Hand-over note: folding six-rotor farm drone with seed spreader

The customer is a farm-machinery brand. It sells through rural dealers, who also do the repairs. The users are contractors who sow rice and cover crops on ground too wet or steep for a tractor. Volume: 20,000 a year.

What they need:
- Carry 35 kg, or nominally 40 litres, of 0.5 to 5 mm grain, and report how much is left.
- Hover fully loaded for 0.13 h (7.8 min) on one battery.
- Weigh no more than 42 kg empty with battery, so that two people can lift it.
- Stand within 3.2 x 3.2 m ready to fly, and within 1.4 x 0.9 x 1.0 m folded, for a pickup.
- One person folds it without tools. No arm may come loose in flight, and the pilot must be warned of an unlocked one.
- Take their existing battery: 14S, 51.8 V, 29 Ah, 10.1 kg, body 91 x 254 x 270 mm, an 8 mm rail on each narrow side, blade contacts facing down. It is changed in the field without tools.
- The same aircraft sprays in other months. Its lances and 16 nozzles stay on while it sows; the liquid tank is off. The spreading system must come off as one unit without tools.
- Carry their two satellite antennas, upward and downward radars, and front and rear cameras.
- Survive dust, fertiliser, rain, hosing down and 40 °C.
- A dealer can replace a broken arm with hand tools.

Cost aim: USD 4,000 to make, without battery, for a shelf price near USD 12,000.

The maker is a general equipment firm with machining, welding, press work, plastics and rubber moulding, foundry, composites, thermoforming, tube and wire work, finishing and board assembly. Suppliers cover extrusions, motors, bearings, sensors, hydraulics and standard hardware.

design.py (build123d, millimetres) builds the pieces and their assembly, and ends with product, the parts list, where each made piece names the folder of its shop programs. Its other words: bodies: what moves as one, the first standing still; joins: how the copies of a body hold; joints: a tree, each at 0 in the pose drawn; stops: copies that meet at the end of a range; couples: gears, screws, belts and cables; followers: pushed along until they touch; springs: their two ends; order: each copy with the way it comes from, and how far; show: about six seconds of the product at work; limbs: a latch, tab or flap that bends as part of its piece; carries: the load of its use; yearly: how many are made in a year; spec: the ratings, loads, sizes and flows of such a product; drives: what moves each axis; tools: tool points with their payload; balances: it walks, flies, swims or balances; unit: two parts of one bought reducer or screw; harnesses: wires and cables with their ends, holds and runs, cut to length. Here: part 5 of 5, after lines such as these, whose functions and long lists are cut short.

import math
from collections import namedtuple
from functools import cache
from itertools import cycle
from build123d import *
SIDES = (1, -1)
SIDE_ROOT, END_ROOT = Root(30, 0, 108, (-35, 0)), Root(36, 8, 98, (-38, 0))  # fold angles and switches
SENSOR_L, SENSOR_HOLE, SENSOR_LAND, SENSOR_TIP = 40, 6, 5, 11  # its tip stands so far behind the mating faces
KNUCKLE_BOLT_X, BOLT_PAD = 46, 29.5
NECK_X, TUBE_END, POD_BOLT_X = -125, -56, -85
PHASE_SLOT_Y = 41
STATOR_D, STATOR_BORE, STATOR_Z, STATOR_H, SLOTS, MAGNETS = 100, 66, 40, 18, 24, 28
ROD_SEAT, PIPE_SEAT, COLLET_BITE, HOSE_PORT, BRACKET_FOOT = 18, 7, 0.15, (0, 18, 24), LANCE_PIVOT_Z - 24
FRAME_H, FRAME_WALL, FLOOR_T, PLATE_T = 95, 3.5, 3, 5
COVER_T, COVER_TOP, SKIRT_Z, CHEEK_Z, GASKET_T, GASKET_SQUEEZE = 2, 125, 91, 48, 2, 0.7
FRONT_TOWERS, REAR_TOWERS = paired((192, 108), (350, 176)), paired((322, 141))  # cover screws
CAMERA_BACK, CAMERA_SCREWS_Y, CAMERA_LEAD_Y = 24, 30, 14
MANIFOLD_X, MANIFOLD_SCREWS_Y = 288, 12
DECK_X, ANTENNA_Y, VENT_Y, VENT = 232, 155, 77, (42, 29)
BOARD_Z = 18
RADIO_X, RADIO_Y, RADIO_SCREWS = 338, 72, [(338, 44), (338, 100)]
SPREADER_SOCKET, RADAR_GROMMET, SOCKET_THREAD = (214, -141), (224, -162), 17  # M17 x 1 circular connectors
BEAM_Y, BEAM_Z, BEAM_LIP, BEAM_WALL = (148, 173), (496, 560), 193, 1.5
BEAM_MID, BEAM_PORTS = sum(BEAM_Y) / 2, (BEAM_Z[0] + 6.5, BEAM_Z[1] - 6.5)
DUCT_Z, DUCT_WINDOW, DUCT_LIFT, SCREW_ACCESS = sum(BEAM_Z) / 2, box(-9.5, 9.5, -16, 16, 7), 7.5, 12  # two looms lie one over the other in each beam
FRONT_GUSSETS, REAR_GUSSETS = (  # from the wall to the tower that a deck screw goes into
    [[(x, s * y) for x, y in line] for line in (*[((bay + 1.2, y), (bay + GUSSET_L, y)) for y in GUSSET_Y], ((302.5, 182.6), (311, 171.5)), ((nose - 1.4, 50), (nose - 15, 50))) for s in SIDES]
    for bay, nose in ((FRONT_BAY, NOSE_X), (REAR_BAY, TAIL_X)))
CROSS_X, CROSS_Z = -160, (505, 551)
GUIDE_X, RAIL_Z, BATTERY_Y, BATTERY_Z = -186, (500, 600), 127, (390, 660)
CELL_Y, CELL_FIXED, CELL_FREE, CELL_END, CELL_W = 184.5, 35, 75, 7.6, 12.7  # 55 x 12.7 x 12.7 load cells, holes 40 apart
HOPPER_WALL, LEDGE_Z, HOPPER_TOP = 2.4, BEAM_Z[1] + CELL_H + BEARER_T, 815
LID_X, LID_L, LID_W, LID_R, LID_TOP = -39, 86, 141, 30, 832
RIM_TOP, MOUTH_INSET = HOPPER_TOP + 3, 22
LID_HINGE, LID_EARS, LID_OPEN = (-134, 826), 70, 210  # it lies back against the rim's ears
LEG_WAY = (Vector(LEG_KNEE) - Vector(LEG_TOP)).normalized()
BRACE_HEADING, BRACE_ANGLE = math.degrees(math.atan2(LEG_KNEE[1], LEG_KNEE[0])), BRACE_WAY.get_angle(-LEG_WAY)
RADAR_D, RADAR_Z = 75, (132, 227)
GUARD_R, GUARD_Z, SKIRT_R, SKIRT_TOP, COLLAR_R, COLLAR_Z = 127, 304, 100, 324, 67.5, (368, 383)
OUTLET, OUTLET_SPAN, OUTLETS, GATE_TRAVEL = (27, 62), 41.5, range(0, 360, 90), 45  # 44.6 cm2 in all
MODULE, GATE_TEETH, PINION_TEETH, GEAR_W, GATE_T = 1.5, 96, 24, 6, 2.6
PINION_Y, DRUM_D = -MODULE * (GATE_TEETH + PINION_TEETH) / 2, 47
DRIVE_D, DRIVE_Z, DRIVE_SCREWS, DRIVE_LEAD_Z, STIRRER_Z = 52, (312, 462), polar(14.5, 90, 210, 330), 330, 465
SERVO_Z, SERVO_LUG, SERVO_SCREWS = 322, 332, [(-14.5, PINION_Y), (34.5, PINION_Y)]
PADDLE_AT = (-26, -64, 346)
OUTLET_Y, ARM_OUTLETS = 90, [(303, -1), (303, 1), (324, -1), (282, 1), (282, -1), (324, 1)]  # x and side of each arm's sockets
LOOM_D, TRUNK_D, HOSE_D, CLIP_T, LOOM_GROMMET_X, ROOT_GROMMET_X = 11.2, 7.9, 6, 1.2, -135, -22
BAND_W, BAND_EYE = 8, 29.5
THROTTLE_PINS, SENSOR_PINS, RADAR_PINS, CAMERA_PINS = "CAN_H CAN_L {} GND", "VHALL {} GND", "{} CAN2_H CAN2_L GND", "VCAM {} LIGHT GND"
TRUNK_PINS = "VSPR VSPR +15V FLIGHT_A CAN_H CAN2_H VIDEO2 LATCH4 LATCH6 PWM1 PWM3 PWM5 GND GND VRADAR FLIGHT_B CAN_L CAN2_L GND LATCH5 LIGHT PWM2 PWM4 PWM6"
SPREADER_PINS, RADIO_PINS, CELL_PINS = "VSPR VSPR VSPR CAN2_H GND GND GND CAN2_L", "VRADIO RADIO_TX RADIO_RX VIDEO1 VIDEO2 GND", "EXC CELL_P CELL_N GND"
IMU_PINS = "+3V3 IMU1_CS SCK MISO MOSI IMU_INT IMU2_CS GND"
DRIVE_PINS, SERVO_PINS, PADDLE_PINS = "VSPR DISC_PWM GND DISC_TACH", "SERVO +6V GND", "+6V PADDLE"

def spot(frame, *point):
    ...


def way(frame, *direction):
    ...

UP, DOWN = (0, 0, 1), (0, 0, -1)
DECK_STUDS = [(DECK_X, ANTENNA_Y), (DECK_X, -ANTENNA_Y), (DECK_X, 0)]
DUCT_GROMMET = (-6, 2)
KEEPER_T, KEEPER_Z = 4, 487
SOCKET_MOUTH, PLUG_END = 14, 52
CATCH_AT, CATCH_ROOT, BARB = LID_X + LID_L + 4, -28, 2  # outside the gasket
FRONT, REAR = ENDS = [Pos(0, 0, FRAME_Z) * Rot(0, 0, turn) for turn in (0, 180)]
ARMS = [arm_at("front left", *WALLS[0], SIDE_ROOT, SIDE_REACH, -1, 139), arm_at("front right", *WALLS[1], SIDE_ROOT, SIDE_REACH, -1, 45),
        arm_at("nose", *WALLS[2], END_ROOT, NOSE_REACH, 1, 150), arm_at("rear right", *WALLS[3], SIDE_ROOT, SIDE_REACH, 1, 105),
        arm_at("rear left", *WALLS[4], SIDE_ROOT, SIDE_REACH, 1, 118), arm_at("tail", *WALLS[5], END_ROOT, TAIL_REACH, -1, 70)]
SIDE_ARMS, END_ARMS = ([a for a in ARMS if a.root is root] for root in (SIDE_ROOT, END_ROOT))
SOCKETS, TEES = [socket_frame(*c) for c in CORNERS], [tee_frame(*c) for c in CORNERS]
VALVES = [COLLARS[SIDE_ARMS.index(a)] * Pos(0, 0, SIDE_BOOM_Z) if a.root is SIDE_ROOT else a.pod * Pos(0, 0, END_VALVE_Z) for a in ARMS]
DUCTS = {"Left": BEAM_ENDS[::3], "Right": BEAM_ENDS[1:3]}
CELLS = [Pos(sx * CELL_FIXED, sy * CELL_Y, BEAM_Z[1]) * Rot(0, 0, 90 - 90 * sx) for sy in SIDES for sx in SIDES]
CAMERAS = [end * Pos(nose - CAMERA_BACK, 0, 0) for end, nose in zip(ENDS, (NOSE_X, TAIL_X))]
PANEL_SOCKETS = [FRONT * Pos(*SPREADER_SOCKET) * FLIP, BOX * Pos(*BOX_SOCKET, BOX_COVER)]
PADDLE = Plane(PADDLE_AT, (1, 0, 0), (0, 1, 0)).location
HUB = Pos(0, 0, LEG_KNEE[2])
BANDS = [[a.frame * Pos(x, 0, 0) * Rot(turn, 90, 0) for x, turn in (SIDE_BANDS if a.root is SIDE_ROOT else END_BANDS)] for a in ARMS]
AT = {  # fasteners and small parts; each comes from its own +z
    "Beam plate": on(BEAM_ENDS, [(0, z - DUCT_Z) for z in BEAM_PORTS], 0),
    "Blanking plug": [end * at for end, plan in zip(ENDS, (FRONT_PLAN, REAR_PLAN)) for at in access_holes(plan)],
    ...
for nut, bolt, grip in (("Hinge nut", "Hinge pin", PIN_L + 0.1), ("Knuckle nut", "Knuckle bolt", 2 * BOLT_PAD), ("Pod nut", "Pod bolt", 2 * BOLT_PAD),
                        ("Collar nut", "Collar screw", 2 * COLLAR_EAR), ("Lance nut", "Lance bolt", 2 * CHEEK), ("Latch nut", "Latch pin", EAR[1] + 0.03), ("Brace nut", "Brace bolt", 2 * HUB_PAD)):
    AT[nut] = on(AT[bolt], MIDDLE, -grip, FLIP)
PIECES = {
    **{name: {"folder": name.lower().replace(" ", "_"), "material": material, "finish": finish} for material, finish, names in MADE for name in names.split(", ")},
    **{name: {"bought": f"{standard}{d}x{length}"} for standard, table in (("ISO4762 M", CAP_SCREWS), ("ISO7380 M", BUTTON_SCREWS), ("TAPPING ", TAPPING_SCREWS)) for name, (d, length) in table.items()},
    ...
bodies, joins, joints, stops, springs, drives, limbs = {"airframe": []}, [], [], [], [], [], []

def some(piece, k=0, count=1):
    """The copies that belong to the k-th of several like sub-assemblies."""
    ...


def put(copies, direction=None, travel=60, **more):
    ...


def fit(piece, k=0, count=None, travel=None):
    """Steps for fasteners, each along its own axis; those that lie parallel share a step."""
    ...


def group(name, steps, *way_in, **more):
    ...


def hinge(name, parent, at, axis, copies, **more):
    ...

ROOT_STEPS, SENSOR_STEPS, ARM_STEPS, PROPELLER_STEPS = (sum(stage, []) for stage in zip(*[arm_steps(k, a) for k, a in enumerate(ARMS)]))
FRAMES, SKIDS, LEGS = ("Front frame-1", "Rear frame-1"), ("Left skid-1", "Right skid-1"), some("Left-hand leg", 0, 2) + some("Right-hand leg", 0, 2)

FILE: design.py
FRAME_STEPS = [
    put("Front frame-1"), put(["Left beam-1", "Right beam-1"], (-1, 0, 0)), put("Cross member-1", UP, 80), *fit("Cross screw", travel=40), put("Rear frame-1", (-1, 0, 0)),
    *[put(f"Beam plate-{k + 1}", path=[way(at, 0, 0, 3), (0, 0, 110)]) for k, at in enumerate(AT["Beam plate"])],
    *fit("Beam screw"), *fit("Blanking plug"), *fit("Left duct grommet", travel=8), *fit("Right duct grommet", travel=8), *fit("Lead grommet", travel=8),
    *fit("Battery guide"), *fit("Guide screw", travel=70), *[put(f"Arm keeper-{k + 1}", (0, s, 0)) for k, s in enumerate(SIDES)], *fit("Guide nut"),
    put(some("Leg socket", 0, 4), DOWN), *fit("Socket screw", travel=110), put(some("Load cell", 0, 4), UP), *fit("Cell screw")]
GEAR_STEPS = [
    *[put(leg, way(at, *DOWN), 70) for leg, at in zip(LEGS, SOCKETS)], *fit("Leg bolt"),
    *group("braces", [put("Hub half-1"), put(some("Brace", 0, 4), UP), put("Hub half-2", UP), *fit("Brace bolt"), *fit("Brace nut"), put(["Radome-1", "Radar scanner-1"], DOWN), *fit("Hub screw")], DOWN),
    *[step for k, s in enumerate(SIDES) for step in group(f"skid {k + 1}", [put(SKIDS[k]), put(some("Foot", k, 2), along=SKIDS[k])], (0, s * LEG_WAY.Y, LEG_WAY.Z))],
    *[put(f"Tee body-{k + 1}", way(at, *DOWN), 30) for k, at in enumerate(TEES)],
    *[put(f"Tee cap-{k + 1}", way(at, *UP), 30) for k, at in enumerate(TEES)], *fit("Tee screw"), *fit("Tee bolt")]
ELECTRIC_STEPS = [
    put(some("Camera", 0, 2), DOWN), *fit("Camera screw", travel=110), put(some("Manifold", 0, 2), DOWN), *fit("Manifold screw", travel=35),
    put(["Flight board-1", "Radio-1"], UP, 110), *group("power module", [put("Power board-1"), put("Battery socket-1", UP)], UP, 110), *fit("Board screw", travel=110),
    *fit("Riser screw", travel=110), put(some("Gel pad", 0, 4), UP, 110), put("Inertial weight-1", UP, 110), put("Inertial board-1", UP, 110), put("Loom saddle-1", UP, 110), *fit("Hose saddle"),
    put("Grommet-1", UP, 110), *fit("Panel socket", 0, 1, 20), *fit("Socket nut", 0, 1, 110)]
COVER_STEPS = [
    put(["Front gasket-1", "Rear gasket-1"], UP), put(["Front deck-1", "Rear deck-1"], UP), *fit("Deck screw"),
    *group("front hood", [put("Front cover-1"), put(some("Vent grille", 0, 2), UP), put(some("Vent membrane", 0, 2), DOWN, 90), put([*some("RTK antenna", 0, 2), "Upward radar-1"], UP), *fit("Deck nut", travel=90)], UP),
    put("Rear cover-1", UP, 110), put("Socket seal-1", UP, 25), *fit("Cover screw", travel=110), *fit("Sealing washer", travel=35), *fit("Horn screw", travel=35),
    *[put(f"{end} belly-1", path=[(0, 0, -45), (s * 300, 0, 0)]) for end, s in zip(("Front", "Rear"), SIDES)], *fit("Belly screw", travel=55),
    *[put(f"Fender-{k + 1}", (0, s, 0)) for k, s in enumerate(SIDES)], *fit("Fender screw")]
FLOOR_STEPS = [put("Guard-1"), put("Gate-1", UP, 20), put(["Drive case-1", "Disc shaft-1", "Stirrer shaft-1"], UP), *fit("Drive screw")]
HEAD_STEPS = [
    put("Spreader housing-1"), put("Knob nut-1", UP, 20), put(["Paddle seal-1", "Lead bush-1"], path=[(0, -8, 0), (0, 0, -70)]),
    put(["Paddle motor-1", "Paddle shaft-1"], path=[(0, -11, 0), (0, 0, -70)]), put("Paddle-1", path=[(0, 14, 0), (0, 0, 70)]),
    put(["Servo case-1", "Servo shaft-1"], DOWN, 70), *fit("Servo screw", travel=40), put("Pinion-1", DOWN, 25), *fit("Pinion screw"),
    *group("spreader floor", FLOOR_STEPS, DOWN, 190), *fit("Head screw", travel=75), put("Stirrer-1", UP, 90), *fit("Stirrer nut"), put("Disc-1", DOWN, 30), *fit("Disc nut"),
    *group("spreader controller", [put("Spreader board-1"), put("Board socket-1", (0, -1, 0))], (0, -1, 0)), *fit("Spreader board screw", travel=35),
    put("Box gasket-1", (0, -1, 0)), put("Box cover-1", (0, -1, 0)), *fit("Socket nut", 1, 1, 20), *fit("Box screw", travel=25)]
HOPPER_STEPS = [
    put("Hopper-1"), *[step for k in range(2) for step in group(f"bearer {k + 1}", [put(f"Bearer-{k + 1}"), put(some("Hopper stud", k, 2), UP, 30)], DOWN)], *fit("Bearer rivet"),
    put("Lid rim-1", UP), *fit("Rim rivet"),
    put("Lid gasket-1", UP), put("Lid-1", UP, 30, turn={"at": (LID_HINGE[0], 0, LID_HINGE[1]), "axis": (0, -1, 0), "angle": 30}), *fit("Lid pin"),
    *group("spreader head", HEAD_STEPS, DOWN, 135, turn={"at": (0, 0, 0), "axis": UP, "angle": 90}), *fit("Lock knob", travel=18)]
ORDER = [*FRAME_STEPS, *ROOT_STEPS, *GEAR_STEPS, *ELECTRIC_STEPS, *SENSOR_STEPS, *ARM_STEPS, *group("spreading system", HOPPER_STEPS, UP, 360), *fit("Hopper nut"), *COVER_STEPS,
         put("Plug-1", path=[(0, 0, -80), (300, 20, 0)]), *fit("Coupler", travel=30), *PROPELLER_STEPS, put("Battery-1", UP, 260)]

joins += [*[[leg, f"Leg socket-{k + 1}", "glue"] for k, leg in enumerate(LEGS)], *[[f"Brace-{k}", grip, "glue"] for k in range(1, 5) for grip in (f"Tee body-{k}", "Hub half-1")],
          *[[f"Foot-{k + 1}", SKIDS[k // 2], "press"] for k in range(4)], ["Battery socket-1", "Power board-1", "solder"], ["Grommet-1", "Front frame-1", "snap"],
          *[join for k in (1, 2) for join in ([f"Vent grille-{k}", "Front cover-1", "glue"], [f"Vent membrane-{k}", f"Vent grille-{k}", "glue"])],
          ["Board socket-1", "Spreader board-1", "solder"], *[[f"Hose saddle-{k + 1}", FRAMES[k // 3], "glue"] for k in range(6)],
          ["Loom saddle-1", "Battery socket-1", "glue"], ["Socket seal-1", "Rear cover-1", "glue"], ["Box gasket-1", "Spreader housing-1", "glue"], ["Lead bush-1", "Spreader housing-1", "press"],
          *[[f"{side} duct grommet-{k}", frame, "press"] for side in DUCTS for k, frame in enumerate(FRAMES, 1)], *[[f"Blanking plug-{k + 1}", FRAMES[k // 4], "snap"] for k in range(8)],
          *[[grommet, FRAMES[0], "snap"] for grommet in some("Lead grommet", 0, 2)], *[[gel, face, "glue"] for gel in some("Gel pad", 0, 4) for face in (FRAMES[0], "Inertial weight-1")],
          ["Inertial board-1", "Inertial weight-1", "glue"], *[[f"Hopper stud-{k + 1}", f"Bearer-{k // 2 + 1}", "press"] for k in range(4)],
          *[[rivet, "Hopper-1", "stake"] for rivet in some("Bearer rivet", 0, 8) + some("Rim rivet", 0, 4)],
          ["Front gasket-1", "Front frame-1", "glue"], ["Rear gasket-1", "Rear frame-1", "glue"], ["Lid gasket-1", "Lid rim-1", "glue"],
          ["Lid pin-1", "Lid rim-1", "press"], ["Lid pin-2", "Lid rim-1", "press"], ["Paddle motor-1", "Spreader housing-1", "glue"], ["Paddle-1", "Paddle shaft-1", "glue"]]
CATCH_BEND, TONGUE_BEND, KEEPER_BEND, STIRRER_RATIO = 7, 3.5, 3, 25
limbs.append({"name": "lid catch", "of": "Lid rim-1", "box": [(CATCH_AT - BARB - 0.4, CATCH_ROOT + 1, HOPPER_TOP - 1), (CATCH_AT + 5, 13, LID_TOP + 2)],
              "at": (CATCH_AT + 2, CATCH_ROOT + 1, RIM_TOP), "axis": DOWN, "range": [0, CATCH_BEND]})
limbs += [{"name": f"battery catch {k + 1}", "of": f"Battery guide-{k + 1}", "box": [(-11, BEAM_Z[1] + 1, -1), (11, RAIL_Z[1] + 29, 17)], "at": (GUIDE_X, s * (BEAM_Y[0] - 1.5), BEAM_Z[1] + 1),
           "axis": (-s, 0, 0), "range": [0, TONGUE_BEND]} for k, s in enumerate(SIDES)]
KEEPER_ROOT = CROSS_Z[0] - 3.5  # the ribbed finger is stiff, and swings on its strap below the lower nut
limbs += [{"name": f"arm catch {k + 1}", "of": f"Arm keeper-{k + 1}", "box": [(-12, BEAM_Y[1] - 1, KEEPER_Z - 12), (12, 301, KEEPER_ROOT)],
           "at": (GUIDE_X, s * (BEAM_Y[1] + KEEPER_T / 2), KEEPER_ROOT), "axis": (s, 0, 0), "range": [0, KEEPER_BEND]} for k, s in enumerate(SIDES)]
hinge("disc", "airframe", (0, 0, DRIVE_Z[0]), UP, ["Disc-1", "Disc shaft-1", "Disc nut-1"])
hinge("stirrer", "airframe", (0, 0, DRIVE_Z[1]), UP, ["Stirrer-1", "Stirrer shaft-1", "Stirrer nut-1"])
hinge("gate", "airframe", (0, 0, GUARD_Z), UP, ["Gate-1"], range=[0, GATE_TRAVEL])
hinge("gate servo", "airframe", (0, PINION_Y, SERVO_Z), UP, ["Pinion-1", "Servo shaft-1", "Pinion screw-1"])
hinge("paddle", "airframe", PADDLE_AT, (0, 1, 0), ["Paddle-1", "Paddle shaft-1"])
hinge("radar", "airframe", (0, 0, RADAR_Z[1] - 10), UP, ["Radar scanner-1"])
hinge("lid", "airframe", (LID_HINGE[0], 0, LID_HINGE[1]), (0, -1, 0), ["Lid-1"], range=[0, LID_OPEN], after={"lid catch": CATCH_BEND}, holds_by=["Lid rim-1", "Lid-1"])
stops.append({"joint": "lid", "at": LID_OPEN, "between": ["Lid-1", "Lid rim-1"]})
bodies["battery"] = ["Battery-1"]  # pulled out by its handle; let go, its weight pushes it home past the guides' noses
joints.append({"name": "battery", "type": "slide", "on": "airframe", "moves": "battery", "at": (GUIDE_X, 0, RAIL_Z[0]), "axis": UP, "range": [0, 260], "comes_out": True, "holds_by": "hand"})
followers = [{"joint": f"battery catch {k}", "between": [f"battery catch {k}", "Battery-1"], "toward": -1} for k in (1, 2)]
followers += [{"joint": f"arm catch {k}", "between": [f"arm catch {k}", f"Front {side} tube-1"], "toward": -1} for k, side in enumerate(("left", "right"), 1)]
drives += [{"joint": "disc", "by": ["Drive case-1", "Disc shaft-1"], "rated": 1.4, "peak": 1.8, "speed": 7800},
           {"joint": "gate", "by": ["Servo case-1", "Servo shaft-1"], "rated": 2, "peak": 5.4, "speed": 75},
           {"joint": "paddle", "by": ["Paddle motor-1", "Paddle shaft-1"], "rated": 0.05, "peak": 0.1, "speed": 180},
           {"joint": "radar", "by": ["Radome-1", "Radar scanner-1"], "rated": 0.02, "peak": 0.04, "speed": 5400}]


def flying(turns, gate):
    return {**{f"{a.name} rotor": a.hand * 360 * turns for a in ARMS}, "disc": 180 * turns, "radar": 120 * turns, "paddle": 30 * turns, "gate": gate}


# VBAT  51.8 V, 212 A  battery, through its own switch and fuse, to the power board; one arm loom to each speed controller (35 A in hover),
#                      Speed and the stop order come over a CAN bus that serves the motors alone, with a pulse line to each as the backup.
# FLIGHT_A, FLIGHT_B   15 V, 1 A each, from two fused converters on the power board; either alone feeds flight board, inertial board and radio.
# VSPR  51.8 V, 5 A    6.3 A fuse on the power board; trunk, socket leads and spreader cable to the spreader board, and the drive lead to the disc drive's own driver.
# VRADAR, +15V, VCAM   15 V, 1 A each, from three more converters: radar; upward radar (VUP), front camera and latch sensors (VHALL), a fuse to each; rear camera and sensors.
#                      Battery, radars and spreader talk over CAN2.
# +6V   6 V, 2.2 A     made from VSPR on the spreader board; gate servo (pulse input) and paddle motor (low-side switch with a shunt).
# +5V, +3V3, +12V      made on the boards that use them; the load cells and the antennas are fed by the flight board.

LENGTHS = {  # free lengths, run by run
    "front left loom": [115, 110, 120, 715, 105, 390, 125, 54, 54], "front left hose": [82, 335, 115, 115, 115, 140, 90], "front left latch lead": [130],
    "front right loom": [115, 110, 120, 715, 105, 390, 125, 54, 54], "front right hose": [82, 335, 115, 115, 115, 140, 90], "front right latch lead": [130],
    "nose loom": [115, 110, 120, 390, 330, 390, 145, 56, 56], "nose hose": [105, 245, 150, 240], "nose latch lead": [125],
    "rear right loom": [115, 110, 120, 715, 100, 54, 54], "rear right hose": [82, 445, 115, 115, 115, 140, 90], "rear right latch lead": [140],
    "rear left loom": [115, 110, 120, 715, 100, 54, 54], "rear left hose": [82, 445, 115, 115, 115, 140, 90], "rear left latch lead": [135],
    "tail loom": [115, 110, 120, 435, 82, 39, 50, 85], "tail hose": [57, 245, 150, 285], "tail latch lead": [65],
    "left load cell leads": [46, 125, 57, 51, 90, 90, 100], "right load cell leads": [46, 125, 57, 51, 90, 120, 125], "camera lead 1": [130], "camera lead 2": [50],
    "antenna lead 1": [200], "antenna lead 2": [200], "upward radar lead": [160], "radio lead": [40], "inertial lead": [115], "trunk": [190, 390, 195],
    "radar lead": [58, 95, 95, 130, 78, 115, 155], "socket leads": [145], "spreader cable": [380], "drive lead": [44, 60], "paddle lead": [45],
    "servo lead": [70],
    **{f"{a.name} phase {phase}": [49] for a in ARMS for phase in "UVW"}}
FLIGHT, POWER, SPREADER, CLOSING = "Flight board-1", "Power board-1", "Spreader board-1", "Latch nut-6"
SUPPLIES = {"GND": "black", "VSPR": "orange", **dict.fromkeys("+15V +6V +3V3 EXC FLIGHT_A FLIGHT_B VRADAR VUP VCAM VHALL VRADIO".split(), "red")}
SCREENED_PAIRS = {"kind": "2x2x0.08 screened twisted-pair cable", "d": 3.5, "from": "a", "to": "b"}
harnesses = []


def port(board, ref, **more):
    return {"board": board, "ref": ref, **more}


def lead(copy, frame, at, out, by="lead", **more):
    return {"on": copy, "by": by, "at": spot(frame, *at), "out": way(frame, *out), **more}


def hold(frame, at, along, **by):
    return {**by, "at": spot(frame, *at), "along": way(frame, *along)}


def spots(frame, *points):
    return [spot(frame, *point) for point in points]


def cores(pins, amps):
    """amps: what each supply core carries, as one number or by net."""
    others = cycle("yellow green white blue grey violet brown pink".split())
    load = amps if isinstance(amps, dict) else dict.fromkeys(SUPPLIES, amps)
    return [[net, str(k), str(k), SUPPLIES.get(net) or next(others), load.get(net, 0.02)] for k, net in enumerate(pins.split(), 1)]


def loose(pins, size, amps, signals=None):
    return [[net, f"a.{k}", f"b.{k}", f"{size if net in SUPPLIES else signals or size} {colour}", load] for net, k, _, colour, load in cores(pins, amps)]


def harness(name, after, ends, holds, runs, **conductors):
    """Puts each free length behind the end or hold that it starts from."""
    lengths, laid = iter(LENGTHS[name]), []
    for via, cover in runs:
        via = [item for stop in via[:-1] for item in ([stop, next(lengths)] if isinstance(stop, str) else [stop])] + via[-1:]
        laid.append({"via": via, "cover": cover} if cover else via)
    harnesses.append({"name": name, "after": after, "ends": ends, "holds": holds, "runs": laid, **conductors})


def line(name, after, a, way_there, b, cover=None, **conductors):
    """A harness without branches; its way lists points and holds."""
    holds = {f"h{k}": stop for k, stop in enumerate(way_there) if isinstance(stop, dict)}
    harness(name, after, {"a": a, "b": b}, holds, [(["a", *(f"h{k}" if isinstance(stop, dict) else stop for k, stop in enumerate(way_there)), "b"], cover)], **conductors)


def cable(kind, d, pins="", amps=0):
    return [{"kind": kind, "d": d, "from": "a", "to": "b", **({"cores": cores(pins, amps)} if pins else {})}]


def clipped(piece, k, d):
    return hold(AT[piece][k], (0, 0, d / 2 + CLIP_T), (1, 0, 0), by=f"{piece}-{k + 1}")


def in_duct(side, lift):
    """The holds at a beam's front and rear end."""
    return [hold(mouth, (0, lift, sum(DUCT_GROMMET) / 2), UP, by=f"{side} duct grommet-{k}") for k, mouth in enumerate(DUCTS[side], 1)]


def arm_loom(k, a):
    esc, (x, s), plugged = f"Speed controller-{k + 1}", ARM_OUTLETS[k], f"Hinge nut-{k + 1}"
    slant = (x - min(ARM_OUTLETS)[0]) / 3  # the outer looms lean away from the cover's tower
    holds = {"pod": hold(a.pod, (LOOM_GROMMET_X, 0, 0), (-1, 0, 0), by=f"Loom grommet-{k + 1}"), "fork": hold(REAR, (x - slant, s * 131, 72), (slant / 30, -s, 0)),
             "root": hold(a.hinge, (ROOT_GROMMET_X, 0, 0), (-1, 0, 0), by=f"Root grommet-{k + 1}")}
    if k < 3:
        holds["front"], holds["rear"] = in_duct("Left" if s < 0 else "Right", -DUCT_LIFT if k == 2 else DUCT_LIFT)
        ahead, behind = ([(345, 8, 52), (295, 85, 52), (250, 145, 32)], (290, s * 152, 32)) if k == 2 else ([(233, -s * 170, 46)], (275, s * 162, 46))
        inside = [*spots(FRONT, *ahead), "front", "rear", spot(REAR, *behind)]
    elif k < 5:
        inside = spots(REAR, (245, s * 168, 59), (262, s * 150, 68))
    else:
        holds["rear"], holds["fork"] = clipped("Loom saddle", 0, LOOM_D), hold(REAR, (310, 55, 72), (0.5, 1, 0))
        inside = ["rear"]
    ends = {"plus": port(esc, "J1"), "minus": port(esc, "J2"), "a": port(esc, "J3"), "power": port(POWER, f"J{k + 1}", after=plugged), "b": port(POWER, f"J{k + 11}", after=plugged)}
    runs = [*[([end, spot(a.pod, POD_BOLT_X, y, z), "pod"], None) for end, y, z in (("plus", -7, 9), ("minus", -10, 3), ("a", -14, -2))],
            (["pod", *spots(a.hinge, (150, 12, 0), (KNUCKLE_BOLT_X, 12, 0), (0, 4, 0)), "root", *inside, "fork"], "braid"), (["fork", "power"], None), (["fork", "b"], None)]
    harness(f"{a.name} loom", f"@{a.name} tube", ends, holds, runs, cables=[{**SCREENED_PAIRS, "cores": cores(THROTTLE_PINS.format(f"PWM>PWM{k + 1}"), 0.02)}],
            wires=[["VBAT", "plus.1", "power.2", "AWG10 silicone red", 35], ["GND", "minus.1", "power.1", "AWG10 silicone black", 35]])
    for phase, ref, u in zip("UVW", ("J4", "J5", "J6"), (-6, 0, 6)):
        line(f"{a.name} phase {phase}", f"Controller screw-{3 * k + 3}", lead(f"Stator-{k + 1}", a.pod, (u, PHASE_SLOT_Y, STATOR_Z - 3), DOWN), [], port(esc, ref),
             wires=[[phase, "a.1", "b.1", "AWG10 silicone black", 38]])

def cell_leads(k, side, s):
    """The leads of a beam's two load cells run together from its top to the flight board."""
    beam, ends, cables = f"{side} beam-1", {}, []
    for n in (2 * k, 2 * k + 1):
        ends.update({f"cell {n}": lead(f"Load cell-{n + 1}", Pos(CELLS[n].position), (0, -s * CELL_W / 2, 7), (0, -s, 0)), f"plug {n}": port(FLIGHT, f"J{n + 12}")})
        cables.append({"kind": "4x0.08 screened cable", "d": 2.6, "from": f"cell {n}", "to": f"plug {n}", "cores": cores(CELL_PINS, 0.02)})
    holds = {**{name: hold(Location(), (x, s * BEAM_MID, BEAM_Z[1] + 2.8), (1, 0, 0), by="tape", on=beam) for name, x in (("joined", 70), ("taped", 125))},
             "wall": hold(AT["Lead grommet"][k], (0, 0, FRAME_WALL / 2), UP, by=f"Lead grommet-{k + 1}"), "tower": hold(FRONT, (FRONT_TOWERS[k][0] + 10.2, FRONT_TOWERS[k][1], 76), (0, -s, 0), by="tape", on=FRAMES[0])}
    runs = [*([cable["from"], "joined"] for cable in cables), ["joined", "taped", "wall", spot(FRONT, 212, s * 145, 78), "tower"], *(["tower", cable["to"]] for cable in cables)]
    harness(f"{side.lower()} load cell leads", CLOSING, ends, holds, [(run, None) for run in runs], cables=cables)


def hose(k, a):
    end, side = ENDS[k // 3], a.root is SIDE_ROOT
    n, s = (SIDE_ARMS if side else END_ARMS).index(a), 1 if k % 3 == 0 else -1
    bands = [hold(at, (BAND_EYE, 0, 0), UP, by=f"Hose band-{m}") for m, at in enumerate(BANDS[k], sum(map(len, BANDS[:k])) + 1)]
    if side:
        way_there = [*spots(end, (296, s * 165, -18), (280, s * 230, -22)), *bands, spot(VALVES[k], -18, 18, 165), hold(VALVES[k], (0, 9.2, 110), DOWN, tie=f"Side rod-{n + 1}")]
    else:
        way_there = [spot(a.frame, 20, -60, -50), *bands, spot(a.pod, -55, 30, -58)]
    line(f"{a.name} hose", CLOSING, lead(f"Manifold-{k // 3 + 1}", end, (MANIFOLD_X + (-6 if side else 6), s * 30, -12), (0, s, 0), "fitting"),
         [clipped("Hose saddle", k, HOSE_D), *way_there],
         lead(f"{'Boom' if side else 'Fork'} valve-{n + 1}", VALVES[k], HOSE_PORT, UP, "fitting"), cables=cable("white PU hose 6x4", HOSE_D))


for k, a in enumerate(ARMS):
    arm_loom(k, a)
    hose(k, a)
    line(f"{a.name} latch lead", CLOSING, lead(f"Latch sensor-{k + 1}", AT["Latch sensor"][k], (0, 0, SENSOR_L), UP), [], port(FLIGHT, f"J{k + 7}") if k < 3 else port(POWER, f"J{k + 14}"),
         cables=cable("3x0.08 cable", 2.4, SENSOR_PINS.format(f"LATCH{k + 1}"), 0.02))
for k, (side, s) in enumerate(zip(DUCTS, SIDES)):
    cell_leads(k, side, s)
for k, (board, ref) in enumerate(((FLIGHT, "J5"), (POWER, "J8"))):
    line(f"camera lead {k + 1}", "Riser screw-2", lead(f"Camera-{k + 1}", CAMERAS[k], (10, CAMERA_LEAD_Y, 0), UP), [], port(board, ref), "twisted", wires=loose(CAMERA_PINS.format(f"VIDEO{k + 1}"), "AWG26", 0.55))
for k, (x, y) in enumerate(DECK_STUDS[:2]):
    line(f"antenna lead {k + 1}", "Front deck-1", lead(f"RTK antenna-{k + 1}", FRONT, (x, y, COVER_TOP - 12), DOWN), [], port(FLIGHT, f"J{k + 10}", exit=(0, y / abs(y), 0)), cables=cable("coax", 1.4))
line("upward radar lead", "Front deck-1", lead("Upward radar-1", FRONT, (DECK_X, 0, COVER_TOP - 12), DOWN), spots(FRONT, (255, 15, 75)), port(FLIGHT, "J4"), "twisted", wires=loose(RADAR_PINS.format("VUP"), "AWG26", 0.3))
line("radio lead", CLOSING, lead("Radio-1", FRONT, (RADIO_X - 24, RADIO_Y - 14, BOARD_Z + 11.5), (-1, 0, 0), "JST GH 6", row=(0, 1, 0)), [], port(FLIGHT, "J6"), "twisted", wires=loose(RADIO_PINS, "AWG28", 0.4))
line("inertial lead", CLOSING, port("Inertial board-1", "J1"), spots(FRONT, (292, -28, 52)), port(FLIGHT, "J16"), wires=loose(IMU_PINS, "AWG30 silicone", 0.02))
TRUNK_AMPS, SPREADER_AMPS = {"VSPR": 2.5, "+15V": 0.9, "VRADAR": 0.8, "FLIGHT_A": 0.7, "FLIGHT_B": 0.7, "GND": 2.5}, 1.7
line("trunk", "Latch nut-2", port(FLIGHT, "J1"), [*spots(FRONT, (245, -90, 60), (250, -138, 36)), *in_duct("Right", -DUCT_LIFT), *spots(REAR, (272, 150, 31), (292.5, 120, 46), (292.5, 80, 60))],
     port(POWER, "J7"), "braid", wires=[wire for wire in loose(TRUNK_PINS, "AWG20 PTFE", TRUNK_AMPS, "AWG26 PTFE") if wire[0][:3] != "CAN"],
     cables=[{**SCREENED_PAIRS, "cores": [core for core in cores(TRUNK_PINS, TRUNK_AMPS) if core[0][:3] == "CAN"]}])
BRACE_LINE = HUB * Rot(0, 0, -BRACE_HEADING)
line("radar lead", CLOSING, lead("Radome-1", BRACE_LINE, (RADAR_D / 2, 0, -29), (1, 0, 0)),
     [*[hold(BRACE_LINE, at, (1, 0, 0), tie="Brace-3") for at in ((90, 0, -12.7), (180, -9, -9), (270, -12.7, 0))], *[hold(SOCKETS[2], (-16.7, 0, z), UP, tie=LEGS[2]) for z in (-170, -95)],
      hold(FRONT, (*RADAR_GROMMET, FLOOR_T / 2), UP, by="Grommet-1"), *spots(FRONT, (230, -135, 22), (262, -100, 40))],
     port(FLIGHT, "J3", fitted_in_place=True), cables=cable("4x0.2 cable", 5, RADAR_PINS.format("VRADAR"), 0.8))
line("socket leads", CLOSING, lead("Panel socket-1", PANEL_SOCKETS[0], (0, 0, -12), DOWN), spots(FRONT, (214, -105, 52), (212, -65, 60)), port(FLIGHT, "J2"), "twisted",
     wires=loose(SPREADER_PINS, "AWG22", SPREADER_AMPS))
line("spreader cable", "Coupler-1", lead("Panel socket-1", PANEL_SOCKETS[0], (0, 0, PLUG_END), UP, "M17 8", drawn="Plug-1", amps=3.6), [(185, -180, 350), (55, -245, 345)],
     lead("Board socket-1", PANEL_SOCKETS[1], (0, 0, PLUG_END), UP, "M17 8", drawn="Coupler-1", amps=3.6), cables=cable("8x0.34 screened cable", 7.3, SPREADER_PINS, SPREADER_AMPS))
HEAD_WIRED = "Spreader board screw-3"
harness("drive lead", HEAD_WIRED, {"a": lead("Drive case-1", Rot(0, 0, 235), (DRIVE_D / 2, 0, DRIVE_LEAD_Z), (1, 0, 0)), "b": port(SPREADER, "J2", fitted_in_place=True, amps=7)},
        {"bush": hold(Location(), (PADDLE_AT[0], PADDLE_AT[1] + 3, DRIVE_LEAD_Z), (0, -1, 0), by="Lead bush-1")}, [(["a", "bush"], "sleeve"), (["bush", (-27, -100, 325), "b"], "twisted")],
        wires=loose(DRIVE_PINS, "AWG18 PTFE", 4.8, "AWG26 PTFE"))
line("paddle lead", HEAD_WIRED, lead("Paddle motor-1", PADDLE, (0, 0, -24), DOWN), [(-21, -104, 332)], port(SPREADER, "J3"), "twisted", wires=loose(PADDLE_PINS, "AWG28", 0.1))
line("servo lead", HEAD_WIRED, lead("Servo case-1", Location(), (-10, PINION_Y - 7, SERVO_Z + 33), (-1, 0, 0)), [(-20, -98, 338), (-19, -104, 326)], port(SPREADER, "J4"), "twisted",
     wires=loose(SERVO_PINS, "AWG26", 1))
product = {
    "name": "Six-rotor farm drone with seed spreader", "yearly": 20000, "balances": True,
    "pieces": PIECES, "bodies": bodies, "joins": joins, "joints": joints, "stops": stops, "springs": springs, "limbs": limbs, "followers": followers, "drives": drives,
    "couples": [{"follows": "gate servo", "drive": "gate", "ratio": -GATE_TEETH / PINION_TEETH, "between": ["Pinion-1", "Gate-1"]},
                {"follows": "stirrer", "drive": "disc", "ratio": 1 / STIRRER_RATIO, "between": ["Stirrer shaft-1", "Disc shaft-1"], "unit": True}],
    "tools": [{"on": "Hopper-1", "at": (0, 0, 630), "payload_kg": 35}], "carries": [{"on": ["Hopper-1"], "newtons": 345}],
    "harnesses": harnesses, "order": ORDER,
    "show": [{"move": flying(2, GATE_TRAVEL), "seconds": 1.5}, {"move": flying(6, 0), "seconds": 1.5, "steady": True},
             {"move": flying(11, 0), "seconds": 1.8, "steady": True}, {"move": flying(14, GATE_TRAVEL), "seconds": 1.2, "steady": True}],
    "spec": {"grams": 37400, "volts": 51.8, "watts": 11000, "run_hours": 0.13},
}
